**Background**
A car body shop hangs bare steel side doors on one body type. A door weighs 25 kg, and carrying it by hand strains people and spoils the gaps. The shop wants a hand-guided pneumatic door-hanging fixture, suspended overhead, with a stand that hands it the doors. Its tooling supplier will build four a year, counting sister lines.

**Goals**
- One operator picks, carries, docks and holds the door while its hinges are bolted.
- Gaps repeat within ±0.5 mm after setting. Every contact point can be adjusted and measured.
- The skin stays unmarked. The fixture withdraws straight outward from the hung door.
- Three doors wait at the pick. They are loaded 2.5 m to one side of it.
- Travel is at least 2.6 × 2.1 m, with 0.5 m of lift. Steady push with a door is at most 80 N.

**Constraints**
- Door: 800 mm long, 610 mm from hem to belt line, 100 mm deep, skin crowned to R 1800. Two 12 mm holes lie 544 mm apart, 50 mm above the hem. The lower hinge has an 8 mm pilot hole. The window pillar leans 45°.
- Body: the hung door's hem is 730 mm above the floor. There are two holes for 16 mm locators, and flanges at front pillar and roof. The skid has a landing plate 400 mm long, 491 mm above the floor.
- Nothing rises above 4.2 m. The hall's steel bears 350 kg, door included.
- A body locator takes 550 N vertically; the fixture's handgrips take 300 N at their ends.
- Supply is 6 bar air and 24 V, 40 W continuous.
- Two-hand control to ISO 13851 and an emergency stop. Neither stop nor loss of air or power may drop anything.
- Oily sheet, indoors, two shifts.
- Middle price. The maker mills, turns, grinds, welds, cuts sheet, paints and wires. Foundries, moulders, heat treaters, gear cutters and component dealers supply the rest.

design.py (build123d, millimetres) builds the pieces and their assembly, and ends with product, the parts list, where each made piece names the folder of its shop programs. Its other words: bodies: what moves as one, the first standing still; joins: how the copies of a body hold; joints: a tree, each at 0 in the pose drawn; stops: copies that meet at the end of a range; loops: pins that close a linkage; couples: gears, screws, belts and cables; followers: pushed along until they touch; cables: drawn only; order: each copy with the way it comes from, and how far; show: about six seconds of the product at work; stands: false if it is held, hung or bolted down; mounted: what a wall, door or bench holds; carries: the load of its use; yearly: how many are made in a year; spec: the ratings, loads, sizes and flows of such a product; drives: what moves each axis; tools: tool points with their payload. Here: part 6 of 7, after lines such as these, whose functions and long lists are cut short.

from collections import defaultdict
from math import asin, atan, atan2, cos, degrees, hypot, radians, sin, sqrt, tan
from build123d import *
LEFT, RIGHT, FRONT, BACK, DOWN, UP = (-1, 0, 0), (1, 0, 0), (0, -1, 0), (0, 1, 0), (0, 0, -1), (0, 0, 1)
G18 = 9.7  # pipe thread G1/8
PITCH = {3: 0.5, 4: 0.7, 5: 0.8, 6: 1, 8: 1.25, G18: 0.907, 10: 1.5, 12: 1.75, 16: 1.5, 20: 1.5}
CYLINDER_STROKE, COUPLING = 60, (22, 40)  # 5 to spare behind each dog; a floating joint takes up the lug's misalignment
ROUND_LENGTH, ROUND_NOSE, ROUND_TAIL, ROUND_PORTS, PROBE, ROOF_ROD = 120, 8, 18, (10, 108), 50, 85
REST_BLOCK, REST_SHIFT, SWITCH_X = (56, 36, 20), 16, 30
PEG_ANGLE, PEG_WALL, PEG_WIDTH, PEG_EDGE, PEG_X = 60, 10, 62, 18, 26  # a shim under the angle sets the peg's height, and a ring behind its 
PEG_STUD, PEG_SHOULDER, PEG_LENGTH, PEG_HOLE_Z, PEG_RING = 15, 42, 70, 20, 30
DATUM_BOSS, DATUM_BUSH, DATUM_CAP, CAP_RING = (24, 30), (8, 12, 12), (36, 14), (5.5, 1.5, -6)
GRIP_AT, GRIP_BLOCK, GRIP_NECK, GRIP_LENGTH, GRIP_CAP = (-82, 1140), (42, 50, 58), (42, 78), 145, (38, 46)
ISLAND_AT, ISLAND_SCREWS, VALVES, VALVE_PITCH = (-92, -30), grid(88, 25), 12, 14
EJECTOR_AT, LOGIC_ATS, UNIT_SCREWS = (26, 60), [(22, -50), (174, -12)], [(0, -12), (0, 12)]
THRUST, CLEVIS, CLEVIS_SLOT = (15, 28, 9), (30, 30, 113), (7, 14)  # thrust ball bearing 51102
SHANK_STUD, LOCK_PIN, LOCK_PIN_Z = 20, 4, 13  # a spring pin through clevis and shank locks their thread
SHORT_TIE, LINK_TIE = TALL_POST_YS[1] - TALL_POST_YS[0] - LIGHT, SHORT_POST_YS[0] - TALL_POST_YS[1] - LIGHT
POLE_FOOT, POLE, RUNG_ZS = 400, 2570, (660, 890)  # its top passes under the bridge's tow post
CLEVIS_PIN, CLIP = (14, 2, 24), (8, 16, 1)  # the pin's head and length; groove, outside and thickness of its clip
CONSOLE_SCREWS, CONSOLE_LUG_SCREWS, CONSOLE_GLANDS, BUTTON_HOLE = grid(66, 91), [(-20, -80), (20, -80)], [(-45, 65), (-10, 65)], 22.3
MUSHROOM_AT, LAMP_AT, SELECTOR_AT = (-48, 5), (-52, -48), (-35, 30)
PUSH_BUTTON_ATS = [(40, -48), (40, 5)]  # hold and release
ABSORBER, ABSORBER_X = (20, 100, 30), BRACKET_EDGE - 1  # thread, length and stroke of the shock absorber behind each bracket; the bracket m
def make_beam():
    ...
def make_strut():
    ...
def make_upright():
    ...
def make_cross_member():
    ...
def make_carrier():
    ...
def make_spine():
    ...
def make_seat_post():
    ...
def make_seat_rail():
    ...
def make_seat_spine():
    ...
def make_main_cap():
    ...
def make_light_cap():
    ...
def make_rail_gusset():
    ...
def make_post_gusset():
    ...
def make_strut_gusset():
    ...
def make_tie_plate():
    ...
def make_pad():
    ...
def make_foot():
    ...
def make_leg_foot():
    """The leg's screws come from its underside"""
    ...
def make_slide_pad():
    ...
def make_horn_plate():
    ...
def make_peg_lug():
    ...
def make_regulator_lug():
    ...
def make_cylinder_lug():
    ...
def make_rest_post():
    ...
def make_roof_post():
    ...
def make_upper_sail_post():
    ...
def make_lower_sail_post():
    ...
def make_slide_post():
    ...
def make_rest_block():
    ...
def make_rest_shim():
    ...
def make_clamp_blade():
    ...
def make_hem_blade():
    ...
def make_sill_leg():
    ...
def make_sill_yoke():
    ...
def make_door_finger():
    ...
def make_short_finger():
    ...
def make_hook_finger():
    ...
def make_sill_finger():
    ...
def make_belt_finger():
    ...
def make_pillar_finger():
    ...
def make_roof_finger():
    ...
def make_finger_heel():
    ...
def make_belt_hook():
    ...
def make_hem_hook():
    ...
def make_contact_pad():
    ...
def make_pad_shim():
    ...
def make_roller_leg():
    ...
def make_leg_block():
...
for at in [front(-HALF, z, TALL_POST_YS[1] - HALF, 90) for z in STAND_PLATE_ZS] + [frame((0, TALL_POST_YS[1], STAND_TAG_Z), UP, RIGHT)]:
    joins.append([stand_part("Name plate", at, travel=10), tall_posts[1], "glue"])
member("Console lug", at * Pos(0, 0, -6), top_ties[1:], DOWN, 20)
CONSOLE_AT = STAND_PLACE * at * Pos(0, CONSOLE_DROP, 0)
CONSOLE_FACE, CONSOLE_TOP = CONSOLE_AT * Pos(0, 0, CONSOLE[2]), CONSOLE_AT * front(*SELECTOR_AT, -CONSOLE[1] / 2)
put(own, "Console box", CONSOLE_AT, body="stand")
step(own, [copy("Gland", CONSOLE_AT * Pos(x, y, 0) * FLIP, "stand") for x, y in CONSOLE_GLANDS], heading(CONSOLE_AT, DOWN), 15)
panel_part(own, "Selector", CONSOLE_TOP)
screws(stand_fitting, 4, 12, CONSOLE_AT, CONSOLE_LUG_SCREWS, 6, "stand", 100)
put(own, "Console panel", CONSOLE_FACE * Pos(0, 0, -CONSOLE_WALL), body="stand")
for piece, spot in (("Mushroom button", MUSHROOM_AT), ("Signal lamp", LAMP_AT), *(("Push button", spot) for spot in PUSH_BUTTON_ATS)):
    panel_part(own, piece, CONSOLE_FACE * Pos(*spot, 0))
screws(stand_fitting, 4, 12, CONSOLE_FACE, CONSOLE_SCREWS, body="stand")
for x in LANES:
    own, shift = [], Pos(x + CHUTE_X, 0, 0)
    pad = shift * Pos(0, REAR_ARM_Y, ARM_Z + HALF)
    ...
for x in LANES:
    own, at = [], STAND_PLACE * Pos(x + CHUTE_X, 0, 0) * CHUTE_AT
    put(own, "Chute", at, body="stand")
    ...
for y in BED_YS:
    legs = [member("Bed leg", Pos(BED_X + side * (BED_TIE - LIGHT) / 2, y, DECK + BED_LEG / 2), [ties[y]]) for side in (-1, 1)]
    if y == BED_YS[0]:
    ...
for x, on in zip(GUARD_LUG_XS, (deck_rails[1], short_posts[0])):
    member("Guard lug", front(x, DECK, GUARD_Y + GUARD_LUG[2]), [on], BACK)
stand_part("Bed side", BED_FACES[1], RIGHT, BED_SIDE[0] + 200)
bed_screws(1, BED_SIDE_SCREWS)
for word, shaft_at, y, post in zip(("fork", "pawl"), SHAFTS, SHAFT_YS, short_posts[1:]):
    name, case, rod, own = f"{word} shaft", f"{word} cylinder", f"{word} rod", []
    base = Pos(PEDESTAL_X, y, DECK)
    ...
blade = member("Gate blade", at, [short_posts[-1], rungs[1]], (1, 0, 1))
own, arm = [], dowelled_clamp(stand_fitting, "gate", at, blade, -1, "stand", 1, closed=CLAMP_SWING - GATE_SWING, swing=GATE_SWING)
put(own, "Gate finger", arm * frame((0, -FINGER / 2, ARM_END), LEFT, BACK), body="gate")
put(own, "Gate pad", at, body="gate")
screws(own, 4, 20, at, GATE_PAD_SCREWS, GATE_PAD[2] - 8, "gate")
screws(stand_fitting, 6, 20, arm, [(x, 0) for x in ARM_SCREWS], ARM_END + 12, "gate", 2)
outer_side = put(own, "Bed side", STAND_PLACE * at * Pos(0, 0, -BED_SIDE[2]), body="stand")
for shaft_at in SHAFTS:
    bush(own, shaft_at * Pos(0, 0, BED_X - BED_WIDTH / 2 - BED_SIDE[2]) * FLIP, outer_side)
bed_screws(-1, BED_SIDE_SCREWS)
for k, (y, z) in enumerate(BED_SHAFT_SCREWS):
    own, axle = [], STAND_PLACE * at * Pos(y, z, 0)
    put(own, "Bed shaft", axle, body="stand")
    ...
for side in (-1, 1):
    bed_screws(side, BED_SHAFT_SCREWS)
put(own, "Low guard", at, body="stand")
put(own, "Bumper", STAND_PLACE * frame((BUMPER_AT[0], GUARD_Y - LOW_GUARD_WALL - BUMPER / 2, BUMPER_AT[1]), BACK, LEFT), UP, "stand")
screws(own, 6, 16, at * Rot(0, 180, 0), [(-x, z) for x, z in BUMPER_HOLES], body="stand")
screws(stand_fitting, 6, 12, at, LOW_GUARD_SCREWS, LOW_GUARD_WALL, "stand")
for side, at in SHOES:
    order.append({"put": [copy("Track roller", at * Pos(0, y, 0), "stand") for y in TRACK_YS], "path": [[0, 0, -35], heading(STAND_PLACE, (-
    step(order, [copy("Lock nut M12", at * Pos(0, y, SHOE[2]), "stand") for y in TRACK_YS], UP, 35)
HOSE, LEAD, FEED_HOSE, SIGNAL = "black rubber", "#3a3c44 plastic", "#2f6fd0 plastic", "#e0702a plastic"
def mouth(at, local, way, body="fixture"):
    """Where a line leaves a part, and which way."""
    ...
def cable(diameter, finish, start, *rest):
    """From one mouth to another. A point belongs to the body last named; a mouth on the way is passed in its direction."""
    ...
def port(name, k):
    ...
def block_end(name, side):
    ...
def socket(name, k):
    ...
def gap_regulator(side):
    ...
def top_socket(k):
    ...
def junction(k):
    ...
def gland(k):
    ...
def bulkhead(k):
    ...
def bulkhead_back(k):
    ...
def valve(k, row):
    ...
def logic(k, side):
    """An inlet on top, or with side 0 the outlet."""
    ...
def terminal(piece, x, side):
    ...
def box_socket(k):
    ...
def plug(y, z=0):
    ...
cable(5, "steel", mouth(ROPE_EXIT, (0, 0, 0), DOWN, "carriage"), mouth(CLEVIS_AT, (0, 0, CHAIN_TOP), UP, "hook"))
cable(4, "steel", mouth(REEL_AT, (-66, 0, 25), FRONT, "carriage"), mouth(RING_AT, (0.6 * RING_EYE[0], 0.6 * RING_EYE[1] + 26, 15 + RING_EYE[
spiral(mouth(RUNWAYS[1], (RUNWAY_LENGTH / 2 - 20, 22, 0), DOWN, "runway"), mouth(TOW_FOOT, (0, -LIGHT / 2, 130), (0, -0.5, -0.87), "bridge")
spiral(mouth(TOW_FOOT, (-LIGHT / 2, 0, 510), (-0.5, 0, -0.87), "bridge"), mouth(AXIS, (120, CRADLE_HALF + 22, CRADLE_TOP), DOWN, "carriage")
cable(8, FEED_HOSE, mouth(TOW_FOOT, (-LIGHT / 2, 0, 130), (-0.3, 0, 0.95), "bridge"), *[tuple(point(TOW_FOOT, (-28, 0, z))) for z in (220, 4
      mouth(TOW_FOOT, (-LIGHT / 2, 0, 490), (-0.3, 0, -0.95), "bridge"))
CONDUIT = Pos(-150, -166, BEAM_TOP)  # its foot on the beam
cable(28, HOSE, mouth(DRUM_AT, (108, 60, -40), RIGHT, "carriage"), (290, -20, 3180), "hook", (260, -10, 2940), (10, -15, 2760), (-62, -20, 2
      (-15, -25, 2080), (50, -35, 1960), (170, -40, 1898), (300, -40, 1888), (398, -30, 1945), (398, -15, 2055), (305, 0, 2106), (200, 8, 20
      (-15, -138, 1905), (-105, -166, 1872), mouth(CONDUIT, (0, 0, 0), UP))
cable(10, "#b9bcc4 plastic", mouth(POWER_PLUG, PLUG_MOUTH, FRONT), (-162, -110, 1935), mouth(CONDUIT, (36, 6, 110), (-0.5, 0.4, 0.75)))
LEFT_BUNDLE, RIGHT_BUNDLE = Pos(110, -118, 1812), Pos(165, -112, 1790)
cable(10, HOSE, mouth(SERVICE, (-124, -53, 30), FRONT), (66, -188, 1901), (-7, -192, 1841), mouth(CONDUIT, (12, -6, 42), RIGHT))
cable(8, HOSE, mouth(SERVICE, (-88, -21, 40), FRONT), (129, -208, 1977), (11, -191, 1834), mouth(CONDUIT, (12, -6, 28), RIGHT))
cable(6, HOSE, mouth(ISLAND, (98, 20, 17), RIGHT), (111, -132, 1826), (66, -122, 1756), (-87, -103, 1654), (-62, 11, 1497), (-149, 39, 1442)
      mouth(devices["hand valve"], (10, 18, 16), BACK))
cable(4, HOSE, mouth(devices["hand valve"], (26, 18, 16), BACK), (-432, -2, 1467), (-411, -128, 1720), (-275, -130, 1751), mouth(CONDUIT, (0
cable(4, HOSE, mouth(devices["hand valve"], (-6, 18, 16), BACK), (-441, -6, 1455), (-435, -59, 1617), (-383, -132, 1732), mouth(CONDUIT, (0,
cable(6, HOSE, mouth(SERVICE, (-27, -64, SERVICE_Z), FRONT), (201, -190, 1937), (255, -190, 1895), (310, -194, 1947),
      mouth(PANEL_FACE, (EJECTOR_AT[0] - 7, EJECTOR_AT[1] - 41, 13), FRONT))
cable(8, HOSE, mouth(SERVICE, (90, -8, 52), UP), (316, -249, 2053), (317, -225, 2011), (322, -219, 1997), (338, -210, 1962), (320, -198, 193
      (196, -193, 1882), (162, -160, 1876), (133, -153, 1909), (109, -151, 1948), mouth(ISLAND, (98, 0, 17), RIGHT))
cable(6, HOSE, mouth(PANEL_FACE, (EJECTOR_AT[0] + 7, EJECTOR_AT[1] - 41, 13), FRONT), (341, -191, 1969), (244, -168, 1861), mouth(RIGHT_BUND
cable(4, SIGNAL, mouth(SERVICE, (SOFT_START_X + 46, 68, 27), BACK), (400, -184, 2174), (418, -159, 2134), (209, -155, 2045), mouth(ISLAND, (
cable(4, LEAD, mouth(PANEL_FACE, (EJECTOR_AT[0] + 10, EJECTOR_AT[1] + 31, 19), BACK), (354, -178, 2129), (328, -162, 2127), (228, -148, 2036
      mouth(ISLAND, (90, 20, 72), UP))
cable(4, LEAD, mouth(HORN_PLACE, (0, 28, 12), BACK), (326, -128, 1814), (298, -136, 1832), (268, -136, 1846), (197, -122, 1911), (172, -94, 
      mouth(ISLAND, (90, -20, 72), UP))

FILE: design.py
cable(8, LEAD, mouth(ISLAND, (90, 0, 72), UP), (131, -69, 1957), (109, -84, 1935), (84, -158, 1926), (7, -178, 1855), (-114, -144, 1809),
      mouth(CONDUIT, (10, 12, 30), (0.7, 0.7, 0)))
cable(4, HOSE, logic(0, -1), (350, -202, 2041), (360, -202, 2103), (358, -163, 2130), (341, -162, 2074), mouth(ISLAND, (-70, 45, 17), BACK))
cable(4, HOSE, logic(0, 1), (357, -201, 2026), (356, -207, 2092), (357, -168, 2133), (325, -157, 2077), mouth(ISLAND, (-54, 45, 17), BACK))
cable(4, HOSE, logic(0, 0), (356, -188, 1910), (371, -202, 1921), (385, -207, 1937), (398, -202, 1951), (411, -193, 1963), (436, -181, 1984), (456, -180, 2013), (473, -180, 2036),
      logic(1, -1))
cable(4, HOSE, logic(1, 1), (497, -181, 2057), (442, -174, 2128), (420, -163, 2127), mouth(ISLAND, (-86, 45, 17), BACK))
cable(4, HOSE, logic(1, 0), (416, -204, 1934), (101, -173, 1907), (-61, -167, 1816), mouth(CONDUIT, (13, 0, 12), RIGHT))
cable(4, HOSE, mouth(SERVICE, (-27, -52, SERVICE_Z + 7), UP), (207, -228, 1991), (264, -206, 1921), (380, -208, 1961), (440, -187, 1979),
      mouth(PANEL_FACE * Pos(*LOGIC_ATS[1], 0), (-16, -6, 9), LEFT))
for row in (0, 1):
    for k in range(3, VALVES):
        cable(4, HOSE, valve(k, row), mouth(RIGHT_BUNDLE if k < 9 else LEFT_BUNDLE, (0, 8 * row - 4, 0), RIGHT))
cable(6, HOSE, valve(0, 0), (332, -148, 1894), (384, -123, 1913), bulkhead_back(0))
cable(6, HOSE, valve(0, 1), (338, -139, 1891), (403, -124, 1916), bulkhead_back(1))
cable(6, HOSE, valve(1, 0), (368, -129, 1897), bulkhead_back(2))
cable(6, HOSE, valve(1, 1), (388, -122, 1893), bulkhead_back(3))
cable(6, HOSE, valve(2, 0), (381, -138, 1900), bulkhead_back(4))
cable(6, HOSE, valve(2, 1), (438, -118, 1927), (496, -134, 1931), bulkhead_back(5))

# Tube bundles
cable(14, HOSE, mouth(LEFT_BUNDLE, (0, 0, 0), LEFT), (75, -119, 1798), (48, -118, 1754), (15, -115, 1738), (-55, -125, 1737), (-90, -125, 1691), (-82, -101, 1635),
      (-80, -44, 1584), (-78, -18, 1531), (-74, 24, 1491), (-63, 68, 1432), block_end("upper left", 1))
cable(18, HOSE, mouth(RIGHT_BUNDLE, (0, 0, 0), LEFT), (93, -116, 1774), (54, -117, 1705), (59, -48, 1607), (49, 61, 1446), block_end("upper right", 1))
cable(14, HOSE, block_end("upper left", -1), (-267, 74, 1370), (-387, 76, 1297), (-443, 59, 1151), block_end("lower left", 1))
cable(14, HOSE, block_end("upper right", -1), (264, 74, 1372), (380, 79, 1291), (446, 57, 1147), block_end("lower right", 1))
cable(12, HOSE, mouth(devices["upper left"], (0, 18, 10), BACK), (-131, 65, 1343), mouth(devices["middle"], (0, 18, 10), BACK))
cable(14, HOSE, mouth(devices["upper right"], (20, 18, 10), BACK), (91, 74, 1465), (14, 75, 1439), (-15, 75, 1438), (-91, 75, 1464),
      mouth(devices["upper left"], (20, -18, 10), FRONT))

# Tubes to the cylinders and cups
cable(6, HOSE, mouths["left sill clamp"][0], (-283, -26, 749), (-318, 77, 766), port("lower left", 0))
cable(6, HOSE, mouths["left sill clamp"][1], (-294, -26, 737), (-304, 44, 746), (-352, 97, 809), (-374, 116, 843), port("lower left", 1))
cable(6, HOSE, mouths["left pin"][0], (-291, 48, 756), (-383, 117, 860), port("lower left", 2))
cable(6, HOSE, mouths["left pin"][1], (-260, 47, 756), (-359, 119, 841), port("lower left", 3))
cable(6, HOSE, mouths["left door clamp"][0], (-358, 37, 927), (-359, 105, 923), (-387, 121, 909), port("lower left", 4))
cable(6, HOSE, mouths["left door clamp"][1], (-358, 5, 922), (-353, 62, 920), (-346, 103, 924), (-368, 119, 910), port("lower left", 5))
cable(6, HOSE, mouths["lower left seat"][0], (-284, -61, 822), (-293, -16, 832), (-305, 8, 835), (-335, 40, 836), (-356, 61, 849), (-374, 105, 874), (-393, 122, 903),
      port("lower left", 6))
cable(6, HOSE, mouths["middle seat"][0], (4, -114, 885), (-13, -78, 883), (-93, 0, 885), (-190, 14, 898), (-312, 13, 902), (-338, 39, 906), (-335, 105, 906), (-364, 123, 914),
      port("lower left", 7))
cable(6, HOSE, mouths["right sill clamp"][0], (283, -30, 747), (315, 84, 770), port("lower right", 0))
cable(6, HOSE, mouths["right sill clamp"][1], (285, -11, 737), (289, 28, 741), (306, 56, 752), (357, 101, 811), (392, 115, 847), port("lower right", 1))
cable(6, HOSE, mouths["right pin"][0], (328, -96, 739), (301, -45, 735), (308, 39, 742), (360, 99, 831), (377, 115, 863), port("lower right", 2))
cable(6, HOSE, mouths["right pin"][1], (309, 4, 739), (326, 57, 759), (392, 113, 835), (404, 116, 864), port("lower right", 3))
cable(6, HOSE, mouths["right door clamp"][0], (360, -11, 930), (356, 61, 930), (349, 104, 935), (371, 121, 914), port("lower right", 4))
cable(6, HOSE, mouths["right door clamp"][1], (357, 15, 920), (364, 100, 920), (389, 116, 909), port("lower right", 5))
cable(6, HOSE, mouths["lower right seat"][0], (342, -136, 955), (361, -111, 954), (364, -88, 943), (361, -53, 930), (355, -3, 938), (354, 53, 941), (349, 102, 950),
      (370, 120, 932), port("lower right", 6))
cable(6, HOSE, mouths["left belt clamp"][0], (-171, -107, 1216), (-165, -111, 1253), (-159, -104, 1274), (-150, -73, 1309), (-147, -63, 1344), (-130, -44, 1360), port("middle", 0))
cable(6, HOSE, mouths["left belt clamp"][1], (-157, -96, 1215), (-160, -97, 1252), (-161, -96, 1267), (-161, -90, 1282), (-159, -80, 1302), (-156, -70, 1316), (-153, -64, 1324),
      (-144, -52, 1341), (-128, -27, 1360), port("middle", 1))
cable(6, HOSE, mouths["pillar clamp"][0], (-415, -98, 1460), (-430, -95, 1427), (-432, -86, 1399), (-424, -66, 1378), (-404, -49, 1371), (-376, -25, 1373), (-337, 5, 1362),
      (-274, 18, 1360), (-158, 16, 1360), (-111, -18, 1361), port("middle", 2))
cable(6, HOSE, mouths["pillar clamp"][1], (-372, -28, 1378), (-251, 22, 1348), port("middle", 3))
cable(6, HOSE, mouths["upper left seat"][0], (-317, -91, 1295), (-278, -56, 1301), (-149, -51, 1325), (-133, -51, 1334), (-102, -40, 1366), port("middle", 4))
cable(6, HOSE, mouths["upper right seat"][0], (341, -48, 1344), (79, 27, 1360), (24, 65, 1360), (-34, 61, 1359), (-65, 7, 1364), port("middle", 5))
cable(6, HOSE, mouths["right belt clamp"][0], (226, -108, 1223), (215, -100, 1246), (172, -73, 1286), (136, -53, 1303), (5, -49, 1303), (-17, -47, 1315), (-25, -50, 1350),
      (-45, -38, 1360), port("middle", 6))
cable(6, HOSE, mouths["right belt clamp"][1], (208, -73, 1250), (118, 7, 1252), (47, 1, 1314), (-5, -12, 1340), (-38, -11, 1360), port("middle", 7))
cable(6, HOSE, mouths["gap slide"][0], (479, -58, 1227), (484, -87, 1150), gap_regulator(1))
cable(6, HOSE, gap_regulator(-1), (447, 17, 1169), (431, 65, 1235), (257, 93, 1378), (215, 123, 1392), port("upper right", 0))
cable(6, HOSE, mouths["gap slide"][1], (428, 60, 1320), (248, 96, 1369), (204, 122, 1393), port("upper right", 1))
cable(6, HOSE, mouths["door pusher"][0], (338, -95, 1100), (345, -61, 1110), (354, -29, 1135), (356, 4, 1175), (348, 11, 1216), (315, 10, 1255), (277, 13, 1296), (253, 23, 1350),
      (215, 59, 1365), (199, 99, 1369), (176, 115, 1381), port("upper right", 2))
cable(6, HOSE, mouths["door pusher"][1], (353, 3, 1161), (337, 21, 1241), (263, 26, 1326), (206, 93, 1385), (180, 116, 1401), port("upper right", 3))
cable(6, HOSE, mouths["body pusher"][0], (448, -1, 1094), (421, 66, 1199), (313, 86, 1328), port("upper right", 4))
cable(6, HOSE, mouths["body pusher"][1], (434, -30, 1078), (417, 72, 1194), (303, 71, 1309), port("upper right", 5))
cable(6, HOSE, mouths["setting slide"][0], (-386, 126, 1051), (-388, 114, 1070), (-371, 74, 1123), (-366, 72, 1282), (-328, 79, 1323), (-229, 86, 1372), (-199, 116, 1395),
      port("upper left", 0))
cable(6, HOSE, mouths["setting slide"][1], (-306, 124, 1059), (-354, 86, 1098), (-357, 73, 1261), (-340, 72, 1295), port("upper left", 1))

cable(6, HOSE, mouths["hinge arm"][0], (-414, -69, 996), "fixture", (-359, -25, 1007), (-357, 20, 1050), (-356, 49, 1179),
      (-334, 79, 1300), (-219, 100, 1385), (-192, 116, 1407), (-171, 114, 1411), port("upper left", 2))
cable(6, HOSE, mouths["hinge arm"][1], (-411, -89, 1005), "fixture", (-353, -32, 1017), (-357, 10, 1060), (-355, 35, 1190), (-297, 98, 1315), port("upper left", 3))
# The probe's tubes and lead are tied to the stay where it crosses the hinge arm's axis, and are free from there on
cable(6, HOSE, mouths["hinge probe"][0], (-624, -231, 1018), "fixture", (-565, -201, 1153), (-560, -36, 1260), (-525, 9, 1345), (-456, 26, 1353), (-421, 65, 1366), (-272, 82, 1370),
      (-172, 121, 1402), port("upper left", 4))
cable(6, HOSE, mouths["hinge probe"][1], (-555, -226, 985), (-612, -224, 1018), "fixture", (-573, -208, 1160), (-573, -32, 1261), (-525, 17, 1354), (-408, 73, 1366), (-246, 97, 1372),
      (-168, 121, 1385), port("upper left", 5))
cable(6, HOSE, mouths["roof slide"][0], (327, -206, 1787), (390, -207, 1865), bulkhead(0))
cable(6, HOSE, mouths["roof slide"][1], (330, -221, 1791), (386, -211, 1850), bulkhead(1))
cable(6, HOSE, mouths["roof clamp"][0], (337, -141, 1568), (361, -129, 1568), (423, -136, 1621), "fixture", (439, -133, 1649), (436, -160, 1685), (434, -186, 1768),
      (407, -184, 1810), (409, -185, 1851), bulkhead(2))
cable(6, HOSE, mouths["roof clamp"][1], (363, -147, 1565), (390, -144, 1567), (414, -147, 1614), "fixture", (448, -135, 1652), (444, -184, 1758), (423, -184, 1818),
      (426, -185, 1851), (459, -185, 1890), bulkhead(3))
cable(6, HOSE, mouths["roof rest"][0], (452, -290, 2057), (435, -268, 2019), (418, -245, 1997), (423, -222, 1971), (442, -204, 1941), (454, -207, 1905), (476, -195, 1893),
      bulkhead(4))
cable(6, HOSE, mouths["roof rest"][1], (453, -278, 1969), (458, -225, 1944), (469, -204, 1908), (492, -192, 1893), bulkhead(5))

# Sensor leads
cable(4, LEAD, mouths["left sill clamp"][2], (-301, -78, 676), (-315, -35, 764), (-330, 5, 861), (-326, 9, 1250), (-304, 3, 1304), (-292, -37, 1316), socket("left hub", 0))
cable(4, LEAD, mouths["left pin"][2], (-249, -63, 823), (-300, -1, 842), (-317, 13, 873), (-307, 12, 929), (-304, 10, 1280), (-299, 3, 1304), (-279, -33, 1315), (-261, -38, 1317),
      socket("left hub", 1))
cable(4, LEAD, mouths["left door clamp"][2], (-329, -23, 802), (-319, 10, 854), (-300, 15, 990), (-300, 14, 1283), (-298, 3, 1309), (-297, -31, 1319), (-278, -41, 1329),
      socket("left hub", 2))
cable(4, LEAD, mouths["left belt clamp"][2], (-177, -62, 1324), socket("left hub", 3))
cable(4, LEAD, mouths["pillar clamp"][2], (-431, -144, 1489), (-364, -39, 1390), socket("left hub", 4))
cable(4, LEAD, mouths["thumb switch"][0], (-443, 15, 818), (-432, 6, 1162), (-422, -16, 1240), (-374, -22, 1305), (-328, -14, 1353), (-277, -43, 1358), socket("left hub", 5))
cable(4, LEAD, mouths["right sill clamp"][2], (297, -74, 673), (317, -30, 811), (316, 4, 882), (318, 7, 1072), (346, 8, 1154), (356, -26, 1290), box_socket(0))
cable(4, LEAD, mouths["right pin"][2], (319, -61, 834), (315, 4, 875), (332, 7, 1141), (360, -9, 1253), box_socket(1))
cable(4, LEAD, mouths["right door clamp"][2], (317, -24, 842), (307, 5, 896), (320, 9, 1099), (355, 8, 1202), box_socket(2))
cable(4, LEAD, mouths["door pusher"][2], (351, -57, 1044), (353, -29, 1086), (355, -8, 1135), (365, -18, 1270), box_socket(3))
cable(4, LEAD, mouths["body pusher"][2], (422, -70, 1105), (424, -22, 1136), (412, -12, 1216), (371, -20, 1275), box_socket(4))
cable(4, LEAD, mouths["right belt clamp"][2], (245, -84, 1346), (274, -117, 1358), (303, -97, 1424), (356, -63, 1422), box_socket(5))
cable(4, LEAD, mouths["roof slide"][2], (240, -246, 1755), (256, -254, 1763), (297, -253, 1755), top_socket(0))
cable(4, LEAD, mouths["roof clamp"][2], (398, -299, 1696), "fixture", top_socket(1))
cable(4, LEAD, mouths["roof rest"][2], (408, -285, 2012), (402, -270, 1978), (412, -247, 1904), (422, -238, 1861), (434, -238, 1795), (439, -253, 1766), (436, -262, 1742),
      top_socket(2))
cable(4, LEAD, mouths["gap slide"][2], (434, -41, 1336), (432, -44, 1479), (442, -175, 1679), (488, -236, 1698), (480, -262, 1711), top_socket(3))
cable(4, LEAD, mouths["trigger"][0], (-619, -77, 1110), (-568, -47, 1151), junction(0))
cable(4, LEAD, mouths["hinge probe"][2], (-572, -212, 950), (-602, -216, 1019), "fixture", (-550, -198, 1142), (-523, -100, 1192), junction(1))
cable(4, LEAD, mouths["hinge arm"][2], (-527, -81, 1109), "fixture", (-515, -47, 1175), junction(2))
cable(4, LEAD, mouths["setting slide"][2], (-403, 73, 1146), (-436, 50, 1186), junction(3))
cable(4, LEAD, mouths["upper switch"][0], (-389, -107, 1376), (-429, -60, 1333), (-433, -47, 1222), (-450, -40, 1208), junction(4))
cable(4, LEAD, mouths["lower switch"][0], (-346, -135, 1347), (-418, -52, 1275), (-410, -51, 1215), junction(5))
cable(5, LEAD, mouth(devices["left button"], (0, -28, 20), FRONT), (-203, 29, 1349), (-130, 13, 1281), mouth(devices["stop button"], (12, 65, 25), BACK))
cable(5, LEAD, mouth(devices["right button"], (0, -28, 20), FRONT), (218, 59, 1355), (55, 64, 1349), (25, 73, 1238), mouth(devices["stop button"], (-12, 65, 25), BACK))

# Into the box, and within it
cable(7, LEAD, mouth(devices["left hub"], (28, 0, 10), RIGHT), (-207, 12, 1342), (-222, 43, 1349), (-329, 63, 1364), (-348, 65, 1430), (-416, 5, 1518), *gland(0),
      (-416, -168, 1934), terminal("Controller", 28, -1))
cable(7, LEAD, mouth(devices["right hub"], (-32, 10, 14), LEFT), (208, -28, 1351), (102, 23, 1349), (12, 78, 1379), (-105, 57, 1442), (-381, 30, 1490), (-422, -123, 1769), *gland(1),
      (-393, -157, 1931), terminal("Controller", 14, -1))
cable(7, LEAD, mouth(devices["top hub"], (20, -25, 11), FRONT), (444, -249, 1682), (440, -284, 1707), (429, -261, 1752), (387, -234, 1771), (343, -213, 1776), (225, -203, 1787),
      (-128, -200, 1784), (-197, -203, 1808), (-232, -206, 1832), (-267, -198, 1853), (-301, -190, 1842), (-340, -165, 1813), *gland(2), (-375, -145, 1946),
      terminal("Controller", 0, -1))
cable(7, LEAD, mouth(devices["junction box"], (32, 10, 24), RIGHT), (-440, -18, 1462), (-435, -103, 1673), (-423, -119, 1770), *gland(3), (-303, -157, 1975),
      terminal("Terminals", 14, -1))
cable(7, LEAD, mouth(devices["stop button"], (0, 65, 25), BACK), (-26, 73, 1239), (-153, 23, 1303), (-234, 67, 1379), (-262, 70, 1433), (-325, 63, 1460), (-417, -1, 1571),
      (-408, -112, 1763), *gland(4), (-315, -146, 1942), terminal("Safety relay", 0, -1))
cable(4, LEAD, mouths["roof switch"][0], (520, -223, 1760), (500, -214, 1783), (405, -204, 1782), (-181, -206, 1796), (-242, -206, 1820), *gland(5),
      (-300, -146, 1905), (-345, -140, 1950), terminal("Controller", -14, -1))
cable(4, LEAD, mouth(GLANDS[4], (0, 0, -8), DOWN), (-322, -146, 1925), (-338, -158, 1960), terminal("Two-hand relay", 0, -1))
cable(2.5, "red plastic", plug(5), (-237, -110, 2059), terminal("Fuse terminal", 0, 1))
cable(2.5, "blue plastic", plug(-5), (-242, -123, 2055), (-254, -147, 2075), terminal("Terminals", -14, 1))
cable(4, LEAD, plug(0), (-310, -50, 2098), (-390, -130, 2100), terminal("Controller", 20, 1))
cable(2.5, "red plastic", plug(0, -5), (-295, -140, 2096), terminal("Safety relay", 0, 1))
cable(2.5, "red plastic", plug(5, -5), (-315, -135, 2104), terminal("Two-hand relay", 0, 1))
cable(2.5, "red plastic", terminal("Safety relay", -9, 1), (-321, -160, 2097), terminal("Two-hand relay", -6, 1))
cable(5, LEAD, terminal("Terminals", 14, 1), (-356, -170, 2104), terminal("Controller", 10, 1))
cable(2.5, "red plastic", terminal("Fuse terminal", 0, -1), (-287, -160, 1994), terminal("Terminals", 6, -1))
cable(3, LEAD, terminal("Terminals", -6, 1), (-321, -150, 2098), terminal("Controller", 0, 1))
cable(3, LEAD, terminal("Terminals", 6, 1), (-285, -160, 2089), (-301, -160, 2098), terminal("Safety relay", -5, 1))
cable(3, LEAD, terminal("Safety relay", 4, 1), (-345, -164, 2100), terminal("Controller", -20, 1))
cable(3, LEAD, terminal("Two-hand relay", 6, 1), (-362, -160, 2098), terminal("Controller", -10, 1))


# The stand's air and 24 V reach the pole's top from the side, and run down behind it. Air: regulator, then the lever valve, which draws the lock while it is squeezed, and the three impulse valves of forks, pawls and gate.
# 24 V, 2 A, fused in the station's cabinet: terminal box, gland 1, selector, stop button, and the buttons "hold" and "release", which pulse the valves' coils (6 W) through gland 2.
#   The end switches of lock, forks, pawls and gate are in series in the terminal box, and light the lamp when the door may be picked.
POLE_X, POLE_Y = SHORT_TIE + HALF, FAR_Y + HALF + 6


def stand_line(diameter, finish, start, *rest, axes=STAND_PLACE):
    """A cable whose points are in the stand's axes, or in the console's."""
    cable(diameter, finish, start, *[tuple(point(axes, at)) if isinstance(at, tuple) else at for at in rest])


def overhead(shift):
    return mouth(STAND_PLACE, (POLE_X + shift, POLE_Y, POLE_FOOT + POLE), DOWN, "stand")


def regulator(side, y=0):
    return mouth(STAND_REGULATOR, (side * 45, y, 22), (side, 0, 0), "stand")


def lever_valve(x):
    return mouth(LEVER_VALVE, (x, -19, 13), FRONT, "stand")


def valve_feed(k, y):
    """Air above, and the coils' lead below."""
    return mouth(STAND_VALVES[k], (-27, y, 11), LEFT, "stand")


def valve_outlet(k, x):
    return mouth(STAND_VALVES[k], (x, -23, 11), FRONT, "stand")


def stand_box(x, z=30):
    return mouth(STAND_BOX, (x, -55, z), FRONT, "stand")


def console_gland(k, inside=False):
    return mouth(CONSOLE_AT, (*CONSOLE_GLANDS[k], 8 if inside else -25), UP if inside else DOWN, "stand")


def button(spot, side):
    """A terminal on the tail of a unit in the console's panel, or of the selector."""
    return mouth(CONSOLE_TOP if spot == SELECTOR_AT else CONSOLE_FACE * Pos(*spot, 0), (4 * side, 0, -BUTTON_TAIL), DOWN, "stand")


stand_line(8, HOSE, overhead(-3), (157, 1390, 974), (121, 1388, 935), (-20, 1398, 933), (-52, 1364, 939), (-45, 417, 943), (-39, 369, 924), (14, 307, 933), regulator(1))
stand_line(6, LEAD, overhead(7), (175, 1390, 804), (152, 1402, 776), stand_box(-40))
stand_line(6, HOSE, regulator(-1, 8), (25, 3, 976), lever_valve(-14))
stand_line(6, HOSE, regulator(-1, -8), (16, 131, 920), (-4, 158, 897), (12, 254, 892), (14, 502, 925), (-16, 549, 920), valve_feed(0, 7))
stand_line(6, HOSE, valve_feed(0, -7), (-7, 723, 914), valve_feed(1, 7))
stand_line(6, HOSE, valve_feed(1, -7), (-13, 849, 872), (17, 903, 835), valve_feed(2, 7))
stand_line(6, HOSE, lever_valve(0), (7, 23, 866), (11, 63, 197), (8, 225, 152), (9, 1362, 144), (0, 1398, 120), (-39, 1440, 98), (-207, 1501, 95), mouths["stand lock"][0])
stand_line(6, HOSE, lever_valve(14), (14, 17, 920), (12, 35, 280), (15, 82, 178), (8, 237, 142), (8, 1356, 138), (-2, 1391, 119), (-55, 1453, 94), mouths["stand lock"][1])
stand_line(6, HOSE, mouths["fork rod"][0], (3, 786, 759), (48, 592, 851), valve_outlet(0, 6))
stand_line(6, HOSE, mouths["fork rod"][1], (59, 598, 846), valve_outlet(0, 19))
stand_line(6, HOSE, mouths["pawl rod"][0], (4, 1191, 754), (41, 879, 829), valve_outlet(1, 6))
stand_line(6, HOSE, mouths["pawl rod"][1], (23, 1111, 816), valve_outlet(1, 19))
stand_line(6, HOSE, mouths["gate"][0], (65, 1164, 821), valve_outlet(2, 6))
stand_line(6, HOSE, mouths["gate"][1], (66, 1130, 837), valve_outlet(2, 19))
stand_line(6, LEAD, console_gland(0), (-286, 148, 1230), (-110, 252, 1290), (-23, 257, 1236), (-18, 262, 1028), (-45, 303, 973), (-44, 1384, 943), (-16, 1392, 815),
           (10, 1402, 775), stand_box(40))
stand_line(6, LEAD, console_gland(1), (-283, 146, 1237), (-115, 254, 1286), (-35, 257, 1237), (-28, 262, 1028), (-48, 304, 964), (-47, 473, 948), (-48, 515, 925),
           valve_feed(0, -26))
stand_line(4, LEAD, valve_feed(0, -38), (-2, 717, 889), valve_feed(1, -26))
stand_line(4, LEAD, valve_feed(1, -38), (-2, 840, 850), (14, 868, 826), (14, 960, 828), (-6, 1076, 860), valve_feed(2, -26))
stand_line(4, LEAD, mouths["fork rod"][2], (-27, 961, 777), "stand", (-18, 980, 905), (-43, 1333, 914), (-45, 1378, 879), (10, 1396, 780), stand_box(24))
stand_line(4, LEAD, mouths["pawl rod"][2], "stand", (53, 1413, 752), stand_box(8))
stand_line(4, LEAD, mouths["gate"][2], (122, 1355, 788), stand_box(-8))
stand_line(4, LEAD, mouths["stand lock"][2], (-339, 1513, 120), (-287, 1503, 130), (-238, 1497, 170), (-49, 1427, 186), (7, 1375, 335), (13, 1390, 675), stand_box(-24))
for colour, *way in (
    ("red", console_gland(0, True), (-40, 45, 30), button(SELECTOR_AT, 1)),
    ("red", button(SELECTOR_AT, -1), (-42, -15, 34), button(MUSHROOM_AT, -1)),
    ("red", button(MUSHROOM_AT, 1), (-25, -6, 38), (17, -37, 38), button(PUSH_BUTTON_ATS[0], -1)),
    ("red", button(PUSH_BUTTON_ATS[0], -1), (36, -22, 40), button(PUSH_BUTTON_ATS[1], -1)),
    ("black", button(PUSH_BUTTON_ATS[0], 1), (40, -25, 32), (0, 45, 32), console_gland(1, True)),
    ("black", button(PUSH_BUTTON_ATS[1], 1), (30, 25, 40), (0, 55, 34), console_gland(1, True)),
    ("black", console_gland(0, True), (-48, 42, 34), (-48, -25, 40), button(LAMP_AT, 1)),
    ("blue", button(LAMP_AT, -1), (-58, -25, 40), (-54, 42, 34), console_gland(0, True)),
):
    stand_line(2, f"{colour} plastic", *way, axes=CONSOLE_AT)

# ---------------------------------------------------------------- the parts list
# Screws are of class 12.9, and those without a lock nut or set screw, like all studs, go in with thread lock. Each shim is a pack of leaves, drawn as one plate
S235, C45, CASE_STEEL, ALLOY, ALUMINIUM, ACETAL = "mild steel S235", "steel C45", "case-hardening steel 16MnCr5", "alloy steel 42CrMo4", "aluminium 6061-T6", "acetal (POM)"
ORANGE, GREY, BLACK, ZINC, GREEN, CREAM = "#f5640f paint", "#d4d8de paint", "blackened steel", "zinc steel", "#1d9c74 plastic", "#e4dfc4 plastic"
MADE = [
    (S235, ORANGE, "Beam, Strut, Upright, Cross member, Carrier, Spine, Seat post, Seat rail, Seat spine, Mast, Main cap, Light cap, Rail gusset, Post gusset, Strut gusset, "
     "Tie plate, Pad, Foot, Post pad, Distributor pad, Panel shelf, Slide pad, Hub plate, Horn plate, Side plate, Lift plate, Ring pad, Mast head, Peg lug, Datum lug, Peg bar, Peg post, "
     "Grip arm, Slide post, Lock plate, Cylinder lug, Regulator lug, Hub post, Leg foot, Rest post, Upper sail post, Lower sail post, Roof post, Datum boss, Guard boss, "
     "Seat riser, Cross seat riser, Left seat riser, Low seat riser, Right seat riser, Seat head, Clamp blade, Hem blade, Sill leg, Pusher blade, Roof blade, Outrigger bracket, "
     "Outrigger table, Grip stem, Handle, Chain tube, Tube flange, Cradle floor, Cradle side, Cradle top, Tow plate, Tow arm, Tow post, Deck end, Deck rail, Deck tie, Tall post, "
     "Short post, Side rail, Side tie, Short tie, Link tie, Top arm, Rear arm, Long brace, Knee brace, Brace tie, Pole, Castor plate, Bed leg, Bed tie, Low tie, Bed lug, Guard lug, Shoe, Console lug, "
     "Deck stub, Outer rail, Rail tie, Bracket stub, Guide bracket, Castor shelf, Shelf gusset, Pedestal pad, Gate blade, Hanger, Arm pad, Chute foot, Chute bracket, Chute gusset, Absorber lug"),
    (S235, BLACK, "Door finger, Short finger, Hook finger, Sill finger, Pillar finger, Roof finger, Finger heel, Gauge finger, Sill yoke, Dark peg plate, Bed side, "
     "Holder plate, Holder arm, Holder flange, Holder tube, Knuckle, Hose stay, Lever, Gate finger, Lever plate, Grip post"),
    (S235, ZINC, "Seat shim, Rest shim, Leg shim, Pad shim, Peg shim, Peg ring, Cylinder shim, Gap shim, Stop shim, Holder shim, Flange shim, Peg plate, Bed shaft, Grip bar"),
    (S235, "#e4dfc4 paint", "Belt finger"),
    (S235, GREY, "Angle post, Angle foot, Floor rail, Rail stop"),
    (S235, "#24242c paint", "Floor post, Floor foot, Low guard"),
    (S235, "#8d8a88 paint", "Chute, Bumper"),
    (C45, BLACK, "Lever shaft, Leg block, Roller fork, Drive lug, Sill stop, Grip block, Swivel housing"),
    (ALLOY, BLACK, "Swivel shank, Chain clevis, Roof rod"),
    (CASE_STEEL, BLACK, "Round pin, Diamond pin, Body peg, Datum bush, Hinge probe, Gap finger, Sill guide"),
    ("wear steel 450 HB", BLACK, "Stop dog"),
    (ALUMINIUM, "aluminium", "Cylinder spacer, Roof spacer, Pin guide, Roof anvil"),
    (ALUMINIUM, "#24242c paint", "Pillar anvil"),
    (ALUMINIUM, ORANGE, "Roller leg, Roof block, Roof rest, Pedestal"),
    ("aluminium 5052-H32", "#e6e9ee paint", "Valve panel"),
    ("aluminium 5052-H32", "#24242c paint", "Console panel"),
    ("aluminium 5052-H32", "aluminium", "Tag, Name plate"),
    ("galvanised steel DX51D", ZINC, "Chassis plate"),
    (ACETAL, GREEN, "Square seat, Long seat, Rest block, Roof pad, Peg collar, Bed roller, Edge roller, Hem fork, Pawl"),
    (ACETAL, CREAM, "Guard, Belt hook"),
    (ACETAL, "#eceef0 plastic", "Datum cap, Stop pad, Pusher pad, Roller, Grip cap"),
    (ACETAL, "#24242c plastic", "Contact pad, Anvil pad, Hem hook, Chain guide, Chute pad, Door stop"),
    (ACETAL, "#e6d820 plastic", "Gate pad"),
]


def female(taps):
    return [{"male": False, "d": size, "pitch": PITCH[size], "from": list(start), "to": [a + depth * b for a, b in zip(start, way)]} for size, depth, way, starts in taps for start in starts]


def male(size, z0, z1, pitch=None):
    return [{"male": True, "d": size, "pitch": pitch or PITCH[size], "from": [0, 0, z0], "to": [0, 0, z1]}]


# Each toggle clamp is ordered with the opening angle of its joint; all are drawn alike
CLAMP, COMPACT_UNIT = "pneumatic toggle clamp actuator, 25 mm bore, 25 N m at 5 bar, holds 75 N m, 24 V sensing", "compact air cylinder 25 x 25, non-rotating, with two 24 V switches"
GUIDED_UNIT, ROUND_UNIT = "guided air cylinder 20 x 25, with two 24 V switches", "round air cylinder 20 x 25, non-rotating, with two 24 V switches"
SETTING_UNIT, GUIDE_UNIT = "air cylinder ISO 15552 32 x 60, with two 24 V switches", "linear guide, size 12 rail with two ball carriages"
SERVICE_UNIT, BALANCER_UNIT = "air service unit G1/4: shut-off, filter-regulator, gauge, soft-start valve 24 V 2 W, pressure switch", "air balancer, a pneumatic rope drum actuator, 2.5 kN at 6 bar, with safety brake"
CUP_UNIT, HUB_UNIT, THRUST_UNIT = "bellows vacuum cup 40, NBR, with M8 stem", "sensor hub 6 x M8, 24 V", "thrust ball bearing 51102"
SOFT_PAD, THUMB_UNIT = "polyurethane pressure pad 38 x 24 x 12, Shore A 70, on a steel back", "thumb lever switch on a clamp collar for 25 mm tube, 24 V 2 A"
STAND_UNIT, LIGHT_METAL, DARK = "air service unit G1/8: shut-off and filter-regulator with gauge", "#c9ced6 paint", "#2a2b30 plastic"
LEVER_UNIT, HAND_LEVER_UNIT = "air cylinder ISO 15552 32 x 50, with long rod, swivel eye and two 24 V switches", "5/2 hand lever valve G1/8, with spring return"
ABSORBER_UNIT = "hydraulic shock absorber M20 x 1.5, 30 mm stroke, 44 J, self-compensating, with return spring"
TROLLEY_UNIT = "crane trolley 250 kg, polymer wheels on sealed ball bearings, with swinging load saddle"
BOUGHT = {  # name as sold, finish, material, grams, threads
    "Clamp case": (CLAMP, LIGHT_METAL, "aluminium", 560, female(CLAMP_TAPS)),
    "Clamp arm": (CLAMP, BLACK, "steel", 380, female(ARM_TAPS)),
    "Clamp piston": (CLAMP, "steel", "steel", 95, []),
    "Clamp link": (CLAMP, "steel", "steel", 15, []),
    "Compact cylinder": (COMPACT_UNIT, LIGHT_METAL, "aluminium", 210, female(COMPACT_TAPS)),
    "Compact piston": (COMPACT_UNIT, "steel", "steel", 55, female(COMPACT_ROD_TAPS)),
    "Guided cylinder": (GUIDED_UNIT, LIGHT_METAL, "aluminium", 420, female(GUIDED_CASE_TAPS)),
    "Guided piston": (GUIDED_UNIT, "steel", "steel", 270, female(GUIDED_PLATE_TAPS)),
    "Round cylinder": (ROUND_UNIT, "#33343c paint", "aluminium", 170, female(ROUND_TAPS) + male(16, 0, -ROUND_TAIL)),
    "Round piston": (ROUND_UNIT, "steel", "steel", 55, female(ROUND_ROD_TAPS)),
    "Setting cylinder": (SETTING_UNIT, LIGHT_METAL, "aluminium", 520, female(SETTING_TAPS)),
    "Setting piston": (SETTING_UNIT, "steel", "steel", 210, male(10, SETTING_ROD + ROD_THREAD, SETTING_ROD, 1.25)),
    "Floating joint": ("floating joint M10 x 1.25 for piston rods", ZINC, "steel", 110,
                       male(10, COUPLING[1] + 28, COUPLING[1], 1.25) + [{"male": False, "d": 10, "pitch": 1.25, "from": [0, 0, 0], "to": [0, 0, 18]}]),
    "Pin bush": ("sintered bronze bush 12 x 16 x 25", "bronze", "bronze", 15, []),
    "Guide rail": (GUIDE_UNIT, "steel", "steel", 140, []),
    "Guide block": (GUIDE_UNIT, "steel", "steel", 35, female(BLOCK_TAPS)),
    "Throttle elbow": ("push-in elbow M5 for 6 mm tube, with throttle", "nickel", "brass", 8, male(5, 0, -4)),
    "Large elbow": ("push-in elbow G1/8 for 6 mm tube, with throttle", "nickel", "brass", 16, male(G18, 0, -6)),
    "Soft pad": (f"black {SOFT_PAD}", DARK, "TPE", 30, []),
    "Pin shim": ("shim rings DIN 988 6 x 12, a pack of 1 mm", "steel", "steel", 0.6, []),
    "Stop screw": ("set screw with dog point ISO 4028 M10 x 25, 45H", BLACK, "steel", 12, male(10, 0, -19)),
    "Spring pin": ("spring pin ISO 8752 6 x 36", BLACK, "spring steel", 5, []),
    "Lock pin": ("spring pin ISO 8752 4 x 30", BLACK, "spring steel", 2, []),
    "Load pin": ("shoulder screw ISO 7379 10 x 30, M8, class 12.9", BLACK, "steel", 32, male(8, -CLEVIS[1] - 13, -CLEVIS[1])),
    "Vacuum cup": (CUP_UNIT, "black rubber", "rubber NBR", 9, []),
    "Cup stem": (CUP_UNIT, "nickel", "brass", 5, male(8, 0, -7.5)),
    "Seating switch": ("inductive sensor M8, two-wire, 24 V 100 mA, 2 mm", "nickel", "brass", 14, male(8, 0, -32, 1)),

    "Switch nut": ("thin nut M8 x 1", "nickel", "brass", 2, [{"male": False, "d": 8, "pitch": 1, "from": [0, 0, 0], "to": [0, 0, 4]}]),
    "Sensor hub": (HUB_UNIT, "#d3d6e6 plastic", "PA6", 80, []),
    "Hub plugs": (HUB_UNIT, DARK, "PA6", 20, []),
    "Sensor box": ("sensor distribution box 64 x 64, 6 x M8, 24 V", "#eceef4 plastic", "PC", 130, []),
    "Gap regulator": ("miniature pressure regulator for 6 mm tube", "#e2e4ee paint", "aluminium", 70, []),
    "Thumb collar": (THUMB_UNIT, "#b9bcc4 plastic", "PA6", 10, []),
    "Thumb lever": (THUMB_UNIT, DARK, "PA6", 15, []),
    "Long hub": ("sensor hub 4 x M12, 24 V", "#e3e6ee plastic", "PA6", 170, []),
    "Junction box": ("junction box 64 x 64 x 40, IP65, with terminals", "#c3c4dc plastic", "PC", 120, []),
    "Hand valve": ("hand valve 5/3 G1/8, closed centre", DARK, "aluminium", 220, []),
    "Air distributor": ("coupling block for a tube bundle, 8 ways for 6 mm tube", "aluminium", "aluminium", 130, []),
    "Horn": ("signal horn 24 V 2 W", "chrome", "ABS", 110, male(6, 0, -8)),
    "Palm button": ("palm push button in its case, 24 V 2 A", "#55585e plastic", "PC", 120, []),
    "Stop button": ("button station with emergency stop and reset, 24 V 2 A", "#e8c21a plastic", "PC", 260, []),
    "Grip sleeve": ("rubber grip sleeve 26 x 145", "black rubber", "rubber", 75, []),
    "Trigger": ("enabling switch for grips, 24 V 2 A", "#e8eaf2 plastic", "PA6", 30, []),
    "Hand grip": ("rubber hand grip for 25 mm tube", "black rubber", "rubber", 65, []),
    "Box": ("steel enclosure 250 x 250 x 200, IP65", "#dfe3ea paint", "steel", 2700, female(BOX_TAPS)),
    "Lid": ("lid of the steel enclosure 250 x 250, with gasket", "#dfe3ea paint", "steel", 700, []),
    "Power plug": ("heavy-duty connector size 6B, 24 V 10 A", "#8f939c paint", "aluminium", 240, []),
    "Mounting rail": ("mounting rail EN 60715 35 x 7.5", ZINC, "steel", 65, []),
    "Controller": ("compact controller 24 V 5 W, fieldbus for hubs and valves", "#6d7078 plastic", "PC", 240, []),
    "Safety relay": ("emergency-stop safety relay with reset, 24 V 2 W", "#e8c21a plastic", "PA6", 190, []),
    "Two-hand relay": ("two-hand control relay, ISO 13851 type IIIC, 24 V 2 W", "#e8c21a plastic", "PA6", 190, []),
    "Fuse terminal": ("fuse terminal 24 V with 4 A fuse", DARK, "PA6", 25, []),
    "Terminals": ("three-tier terminal block, 18 ways, 24 V 10 A", "#9a9da4 plastic", "PA6", 130, []),
    "Service unit": (SERVICE_UNIT, "#e2e4e6 paint", "aluminium", 1150, female(SERVICE_TAPS)),
    "Shut-off knob": (SERVICE_UNIT, "#d8321f plastic", "PA6", 35, []),
    "Regulator knob": (SERVICE_UNIT, DARK, "PA6", 40, []),
    "Solenoid": (SERVICE_UNIT, "#4c4e5a plastic", "PA6", 120, []),
    "Gauge": (SERVICE_UNIT, "white plastic", "ABS", 45, []),
    "Silencer": (SERVICE_UNIT, "#565b68 plastic", "HDPE", 12, []),
    "Ejector": ("compact vacuum ejector with normally open suction valve, blow-off valve, check valve and switch, 24 V 3 W", "#a9b2c4 paint", "aluminium", 130, female(UNIT_TAPS)),
    "Logic valve": ("pneumatic AND valve", "#3c4648 plastic", "acetal", 25, female(UNIT_TAPS)),
    "Memory valve": ("3/2 memory valve, air-piloted both ways, with detent", "#3c4648 plastic", "acetal", 35, female(UNIT_TAPS)),
    "Bulkhead": ("bulkhead push-in elbow M12 for 6 mm tube", "nickel", "brass", 22, male(12, 0, -16, 1)),
    "Bulkhead nut": ("thin nut M12 x 1", "nickel", "brass", 3, [{"male": False, "d": 12, "pitch": 1, "from": [0, 0, 0], "to": [0, 0, 4]}]),
    "Valve island": ("valve island, twelve 5/2 impulse valves, 24 V 10 W", "#9ea4ae paint", "aluminium", 1900, female(ISLAND_TAPS)),
    "Thrust housing ring": (THRUST_UNIT, "steel", "steel", 16, []),
    "Thrust shaft ring": (THRUST_UNIT, "steel", "steel", 8, []),
    "Swivel bush": ("sintered bronze bush 15 x 19 x 15", "bronze", "bronze", 12, []),
    "Chain": ("long-link load chain 6 x 42, grade 80, with rope socket", ZINC, "steel", 590, []),
    "Hoist ring": ("swivel hoist ring M10", ZINC, "steel", 330, male(10, 0, -13)),
    "Fall arrester": ("load arrester reel, 250 kg", DARK, "aluminium", 2400, []),
    "Balancer": (BALANCER_UNIT, "#e8c21a paint", "aluminium", 21000, female(BALANCER_TAPS)),
    "Balancer drum": (BALANCER_UNIT, "steel", "steel", 7000, []),
    "Runway rail": ("aluminium crane rail 100 x 70, 3.92 m", "aluminium", "aluminium", 22200, []),
    "Bridge rail": ("aluminium crane rail 100 x 70, 2.94 m", "aluminium", "aluminium", 16600, female(BRIDGE_TAPS)),
    "Trolley": (TROLLEY_UNIT, "#3a3c42 paint", "aluminium", 950, []),
    "Trolley saddle": (TROLLEY_UNIT, "#3a3c42 paint", "aluminium", 250, []),
    "End truck": ("crane end truck 500 kg, 700 wheelbase, polymer wheels and side guide rollers", "#3a3c42 paint", "aluminium", 3200, []),
    "Floating truck": ("crane end truck 500 kg, 700 wheelbase, polymer wheels, floating 4 either way", "#3a3c42 paint", "aluminium", 3100, []),
    "Track roller": ("flanged track roller 32, sealed, with M12 stud", "steel", "steel", 330, male(12, 30, 8)),
    "Absorber case": (ABSORBER_UNIT, BLACK, "steel", 170, male(ABSORBER[0], 0, -ABSORBER[1])),
    "Absorber rod": (ABSORBER_UNIT, "steel", "steel", 20, []),
    "Lever cylinder": (LEVER_UNIT, LIGHT_METAL, "aluminium", 560, female(LEVER_TAPS)),
    "Lever piston": (LEVER_UNIT, "steel", "steel", 290, male(10, *LEVER_THREAD[::-1], 1.25)),
    "Rod clevis": ("rod clevis ISO 8140 M10 x 1.25", ZINC, "steel", 75, [{"male": False, "d": 10, "pitch": 1.25, "from": [0, 0, 0], "to": [0, 0, 16]}]),
    "Clevis pin": ("clevis pin 10 x 24 with head and groove, for a rod clevis ISO 8140", ZINC, "steel", 17, []),
    "Shaft bush": ("flanged plain bearing 16 x 18 x 6, PTFE-lined", "steel", "steel", 4, []),
    "Solenoid valve": ("5/2 impulse valve G1/8, 24 V 2 W", "#3c4048 paint", "aluminium", 170, []),
    "Lever valve": (HAND_LEVER_UNIT, "#c9ced6 paint", "aluminium", 190, []),
    "Hand lever": (HAND_LEVER_UNIT, "#eceef0 paint", "aluminium", 70, []),
    "Stand regulator": (STAND_UNIT, "#e2e4e6 paint", "aluminium", 360, []),
    "Stand knob": (STAND_UNIT, "#d8321f plastic", "PA6", 12, []),
    "Stand box": ("terminal box 110 x 110 x 60, IP65, with terminals", DARK, "PC", 260, []),
    "Castor fork": ("fixed castor 80 mm", ZINC, "steel", 260, []),
    "Castor wheel": ("fixed castor 80 mm", "#6b5a50 plastic", "PA6", 170, []),
    "Console box": ("enclosure 200 x 150 x 100, IP65, drilled to order", DARK, "ABS", 520, female(CONSOLE_TAPS)),
    "Mushroom button": ("emergency-stop mushroom button 22 mm, 24 V 2 A", "#eceef0 plastic", "PA6", 45, male(22, 0, -14, 1)),
    "Signal lamp": ("LED signal lamp 22 mm, 24 V 0.5 W", "#f3d9d2 plastic", "PC", 20, male(22, 0, -14, 1)),
    "Push button": ("push button 22 mm, 24 V 2 A", DARK, "PA6", 25, male(22, 0, -14, 1)),
    "Selector": ("selector switch 22 mm, on and off, 24 V 2 A", "#4c4e5a plastic", "PA6", 35, male(22, 0, -14, 1)),
    "Button nut": ("ring nut M22 x 1 for panel units", DARK, "PA6", 2, [{"male": False, "d": 22, "pitch": 1, "from": [0, 0, 0], "to": [0, 0, 6]}]),
    "End stop": ("crane rail end stop with buffer", DARK, "aluminium", 380, []),
}
STANDARD = {"Screw": "ISO4762", "Nut": "ISO4032", "Dowel": "ISO2338", "Set screw": "ISO4026", "Washer": "ISO7089", "Lock nut": "ISO7040", "Thin nut": "ISO4035", "Insert": "INSERT", "Stud": "ROD"}

pieces = {name: {"folder": name.lower().replace(" ", "_"), "material": material, "finish": finish} for material, finish, names in MADE for name in names.split(", ")}
pieces |= {name: {"bought": sold, "finish": finish, "material": material, "grams": grams, **({"threads": own} if own else {})} for name, (sold, finish, material, grams, own) in BOUGHT.items()}

pieces |= {name: {"bought": f"{STANDARD[kind]} {size}"} for name in places for kind, _, size in [name.rpartition(" ")] if kind in STANDARD}
pieces["Cap ring"] = {"bought": f"ORING {CAP_RING[0]}x{CAP_RING[1]}"}
pieces["Clevis clip"] = {"bought": f"DIN6799 {CLIP[0]}"}
pieces["Gland"] = {"bought": "GLAND M16", "finish": "#b9bcc4 plastic"}
for name, planned in {
    "Body peg": male(10, 0, -PEG_STUD), "Peg plate": female([(10, PEG_WALL, RIGHT, [(0, PEG_DROP, PEG_EDGE)])]),
    "Dark peg plate": female([(10, PEG_WALL, RIGHT, [(0, PEG_DROP, PEG_EDGE + PEG_X)])]), "Grip cap": female([(8, 18, UP, [(0, 0, 0)])]),
    "Peg bar": female([(10, 20, UP, [(0, 0, 0)])]), "Roof rod": male(6, 0, -10) + male(8, ROOF_ROD, ROOF_ROD + 14), "Roof rest": female([(8, 17, UP, [(0, 0, 0)])]),
    "Grip block": female([(12, 25, DOWN, [(0, 0, GRIP_BLOCK[0])])]), "Grip bar": male(12, 0, -22) + female([(8, 17, DOWN, [(0, 0, GRIP_NECK[1] + GRIP_LENGTH)])]),
    "Round pin": male(6, 0, -11), "Diamond pin": male(6, 0, -11), "Hinge probe": male(6, 0, -10),
    "Rest block": [{**thread, "pitch": 1} for thread in female([(8, REST_BLOCK[2], UP, [(SWITCH_X, 0, 0)])])],
    "Swivel shank": male(12, SHANK_NECK, SHANK_NECK + SHANK_STUD), "Chain clevis": female([(12, 22, UP, [(0, 0, 0)])]),
}.items():
    pieces[name]["threads"] = planned


def copies(name, piece):
    return [at * piece for at in places[name]]


if __name__ == "__main__":
    assembly = Compound(children=[
        *copies("Carrier", make_carrier()),  # Carrier
        *copies("Upright", make_upright()),  # Upright
        *copies("Spine", make_spine()),  # Spine
        *copies("Cross member", make_cross_member()),  # Cross member
        *copies("Strut", make_strut()),  # Strut
        *copies("Beam", make_beam()),  # Beam
        *copies("Strut gusset", make_strut_gusset()),  # Strut gusset
        *copies("Main cap", make_main_cap()),  # Main cap
        *copies("Seat rail", make_seat_rail()),  # Seat rail
        *copies("Seat spine", make_seat_spine()),  # Seat spine
        *copies("Seat post", make_seat_post()),  # Seat post
        *copies("Light cap", make_light_cap()),  # Light cap
        *copies("Rail gusset", make_rail_gusset()),  # Rail gusset
        *copies("Post gusset", make_post_gusset()),  # Post gusset
        *copies("Tie plate", make_tie_plate()),  # Tie plate
        *copies("Pad", make_pad()),  # Pad
        *copies("Foot", make_foot()),  # Foot
        *copies("Roller leg", make_roller_leg()),  # Roller leg
        *copies("Leg foot", make_leg_foot()),  # Leg foot
        *copies("Sill stop", make_sill_stop()),  # Sill stop
        *copies("Stop shim", make_stop_shim()),  # Stop shim
        *copies("Stop pad", make_stop_pad()),  # Stop pad
        *copies("Leg block", make_leg_block()),  # Leg block
        *copies("Leg shim", make_leg_shim()),  # Leg shim
        *copies("Roller fork", make_roller_fork()),  # Roller fork
        *copies("Roller", make_roller()),  # Roller
        *copies("Sill guide", make_sill_guide()),  # Sill guide
        *copies("Sill leg", make_sill_leg()),  # Sill leg
        *copies("Sill yoke", make_sill_yoke()),  # Sill yoke
        *copies("Clamp case", make_clamp_case()),  # Clamp case
        *copies("Clamp arm", make_clamp_arm()),  # Clamp arm
        *copies("Clamp piston", make_clamp_piston()),  # Clamp piston
        *copies("Clamp link", make_clamp_link()),  # Clamp link
        *copies("Throttle elbow", make_elbow()),  # Throttle elbow
        *copies("Sill finger", make_sill_finger()),  # Sill finger
        *copies("Pad shim", make_pad_shim()),  # Pad shim
        *copies("Contact pad", make_contact_pad()),  # Contact pad
        *copies("Hook finger", make_hook_finger()),  # Hook finger
        *copies("Cylinder shim", make_cylinder_shim()),  # Cylinder shim
        *copies("Cylinder spacer", make_cylinder_spacer()),  # Cylinder spacer
        *copies("Pin guide", make_pin_guide()),  # Pin guide
        *copies("Pin bush", make_pin_bush()),  # Pin bush
        *copies("Compact cylinder", make_compact_case()),  # Compact cylinder
        *copies("Compact piston", make_compact_piston()),  # Compact piston
        *copies("Pin shim", make_pin_shim()),  # Pin shim
        *copies("Round pin", make_round_pin()),  # Round pin
        *copies("Diamond pin", make_diamond_pin()),  # Diamond pin
        *copies("Clamp blade", make_clamp_blade()),  # Clamp blade
        *copies("Hem blade", make_hem_blade()),  # Hem blade
        *copies("Finger heel", make_finger_heel()),  # Finger heel
        *copies("Hem hook", make_hem_hook()),  # Hem hook
        *copies("Belt hook", make_belt_hook()),  # Belt hook
        *copies("Short finger", make_short_finger()),  # Short finger
        *copies("Door finger", make_door_finger()),  # Door finger
        *copies("Belt finger", make_belt_finger()),  # Belt finger
        *copies("Pillar finger", make_pillar_finger()),  # Pillar finger
        *copies("Roof finger", make_roof_finger()),  # Roof finger
        *copies("Soft pad", make_contact_pad()),  # Soft pad
        *copies("Pusher blade", make_pusher_blade()),  # Pusher blade
        *copies("Pusher pad", make_pusher_pad()),  # Pusher pad
        *copies("Slide post", make_slide_post()),  # Slide post
        *copies("Slide pad", make_slide_pad()),  # Slide pad
        *copies("Guided cylinder", make_guided_case()),  # Guided cylinder
        *copies("Guided piston", make_guided_piston()),  # Guided piston
        *copies("Gap shim", make_gap_shim()),  # Gap shim
        *copies("Gap finger", make_gap_finger()),  # Gap finger
        *copies("Regulator lug", make_regulator_lug()),  # Regulator lug
        *copies("Gap regulator", make_gap_regulator()),  # Gap regulator
        *copies("Roof block", make_roof_block()),  # Roof block
        *copies("Roof blade", make_roof_blade()),  # Roof blade
        *copies("Roof anvil", make_roof_anvil()),  # Roof anvil
        *copies("Pillar anvil", make_roof_anvil()),  # Pillar anvil
        *copies("Anvil pad", make_anvil_pad()),  # Anvil pad
        *copies("Outrigger bracket", make_outrigger_bracket()),  # Outrigger bracket
        *copies("Outrigger table", make_outrigger_table()),  # Outrigger table
        *copies("Guide rail", make_guide_rail()),  # Guide rail
        *copies("Guide block", make_guide_block()),  # Guide block
        *copies("Stop dog", make_stop_dog()),  # Stop dog
        *copies("Drive lug", make_drive_lug()),  # Drive lug
        *copies("Holder arm", make_holder_arm()),  # Holder arm
        *copies("Holder plate", make_holder_plate()),  # Holder plate
        *copies("Holder shim", make_holder_shim()),  # Holder shim
        *copies("Flange shim", make_flange_shim()),  # Flange shim
        *copies("Holder flange", make_holder_flange()),  # Holder flange
        *copies("Holder tube", make_holder_tube()),  # Holder tube
        *copies("Hose stay", make_hose_stay()),  # Hose stay
        *copies("Knuckle", make_knuckle()),  # Knuckle
        *copies("Round cylinder", make_round_case()),  # Round cylinder
        *copies("Round piston", make_round_piston()),  # Round piston
        *copies("Hinge probe", make_hinge_probe()),  # Hinge probe
        *copies("Cylinder lug", make_cylinder_lug()),  # Cylinder lug
        *copies("Setting cylinder", make_setting_case()),  # Setting cylinder
        *copies("Setting piston", make_setting_piston()),  # Setting piston
        *copies("Floating joint", make_floating_joint()),  # Floating joint
        *copies("Stop screw", make_stop_screw()),  # Stop screw
        *copies("Large elbow", make_elbow(G18, 6)),  # Large elbow
        *copies("Rest post", make_rest_post()),  # Rest post
        *copies("Upper sail post", make_upper_sail_post()),  # Upper sail post
        *copies("Lower sail post", make_lower_sail_post()),  # Lower sail post
        *copies("Rest shim", make_rest_shim()),  # Rest shim
        *copies("Rest block", make_rest_block()),  # Rest block
        *copies("Seating switch", make_seating_switch()),  # Seating switch
        *copies("Switch nut", make_switch_nut()),  # Switch nut
        *copies("Horn plate", make_horn_plate()),  # Horn plate
        *copies("Roof post", make_roof_post()),  # Roof post
        *copies("Peg lug", make_peg_lug()),  # Peg lug
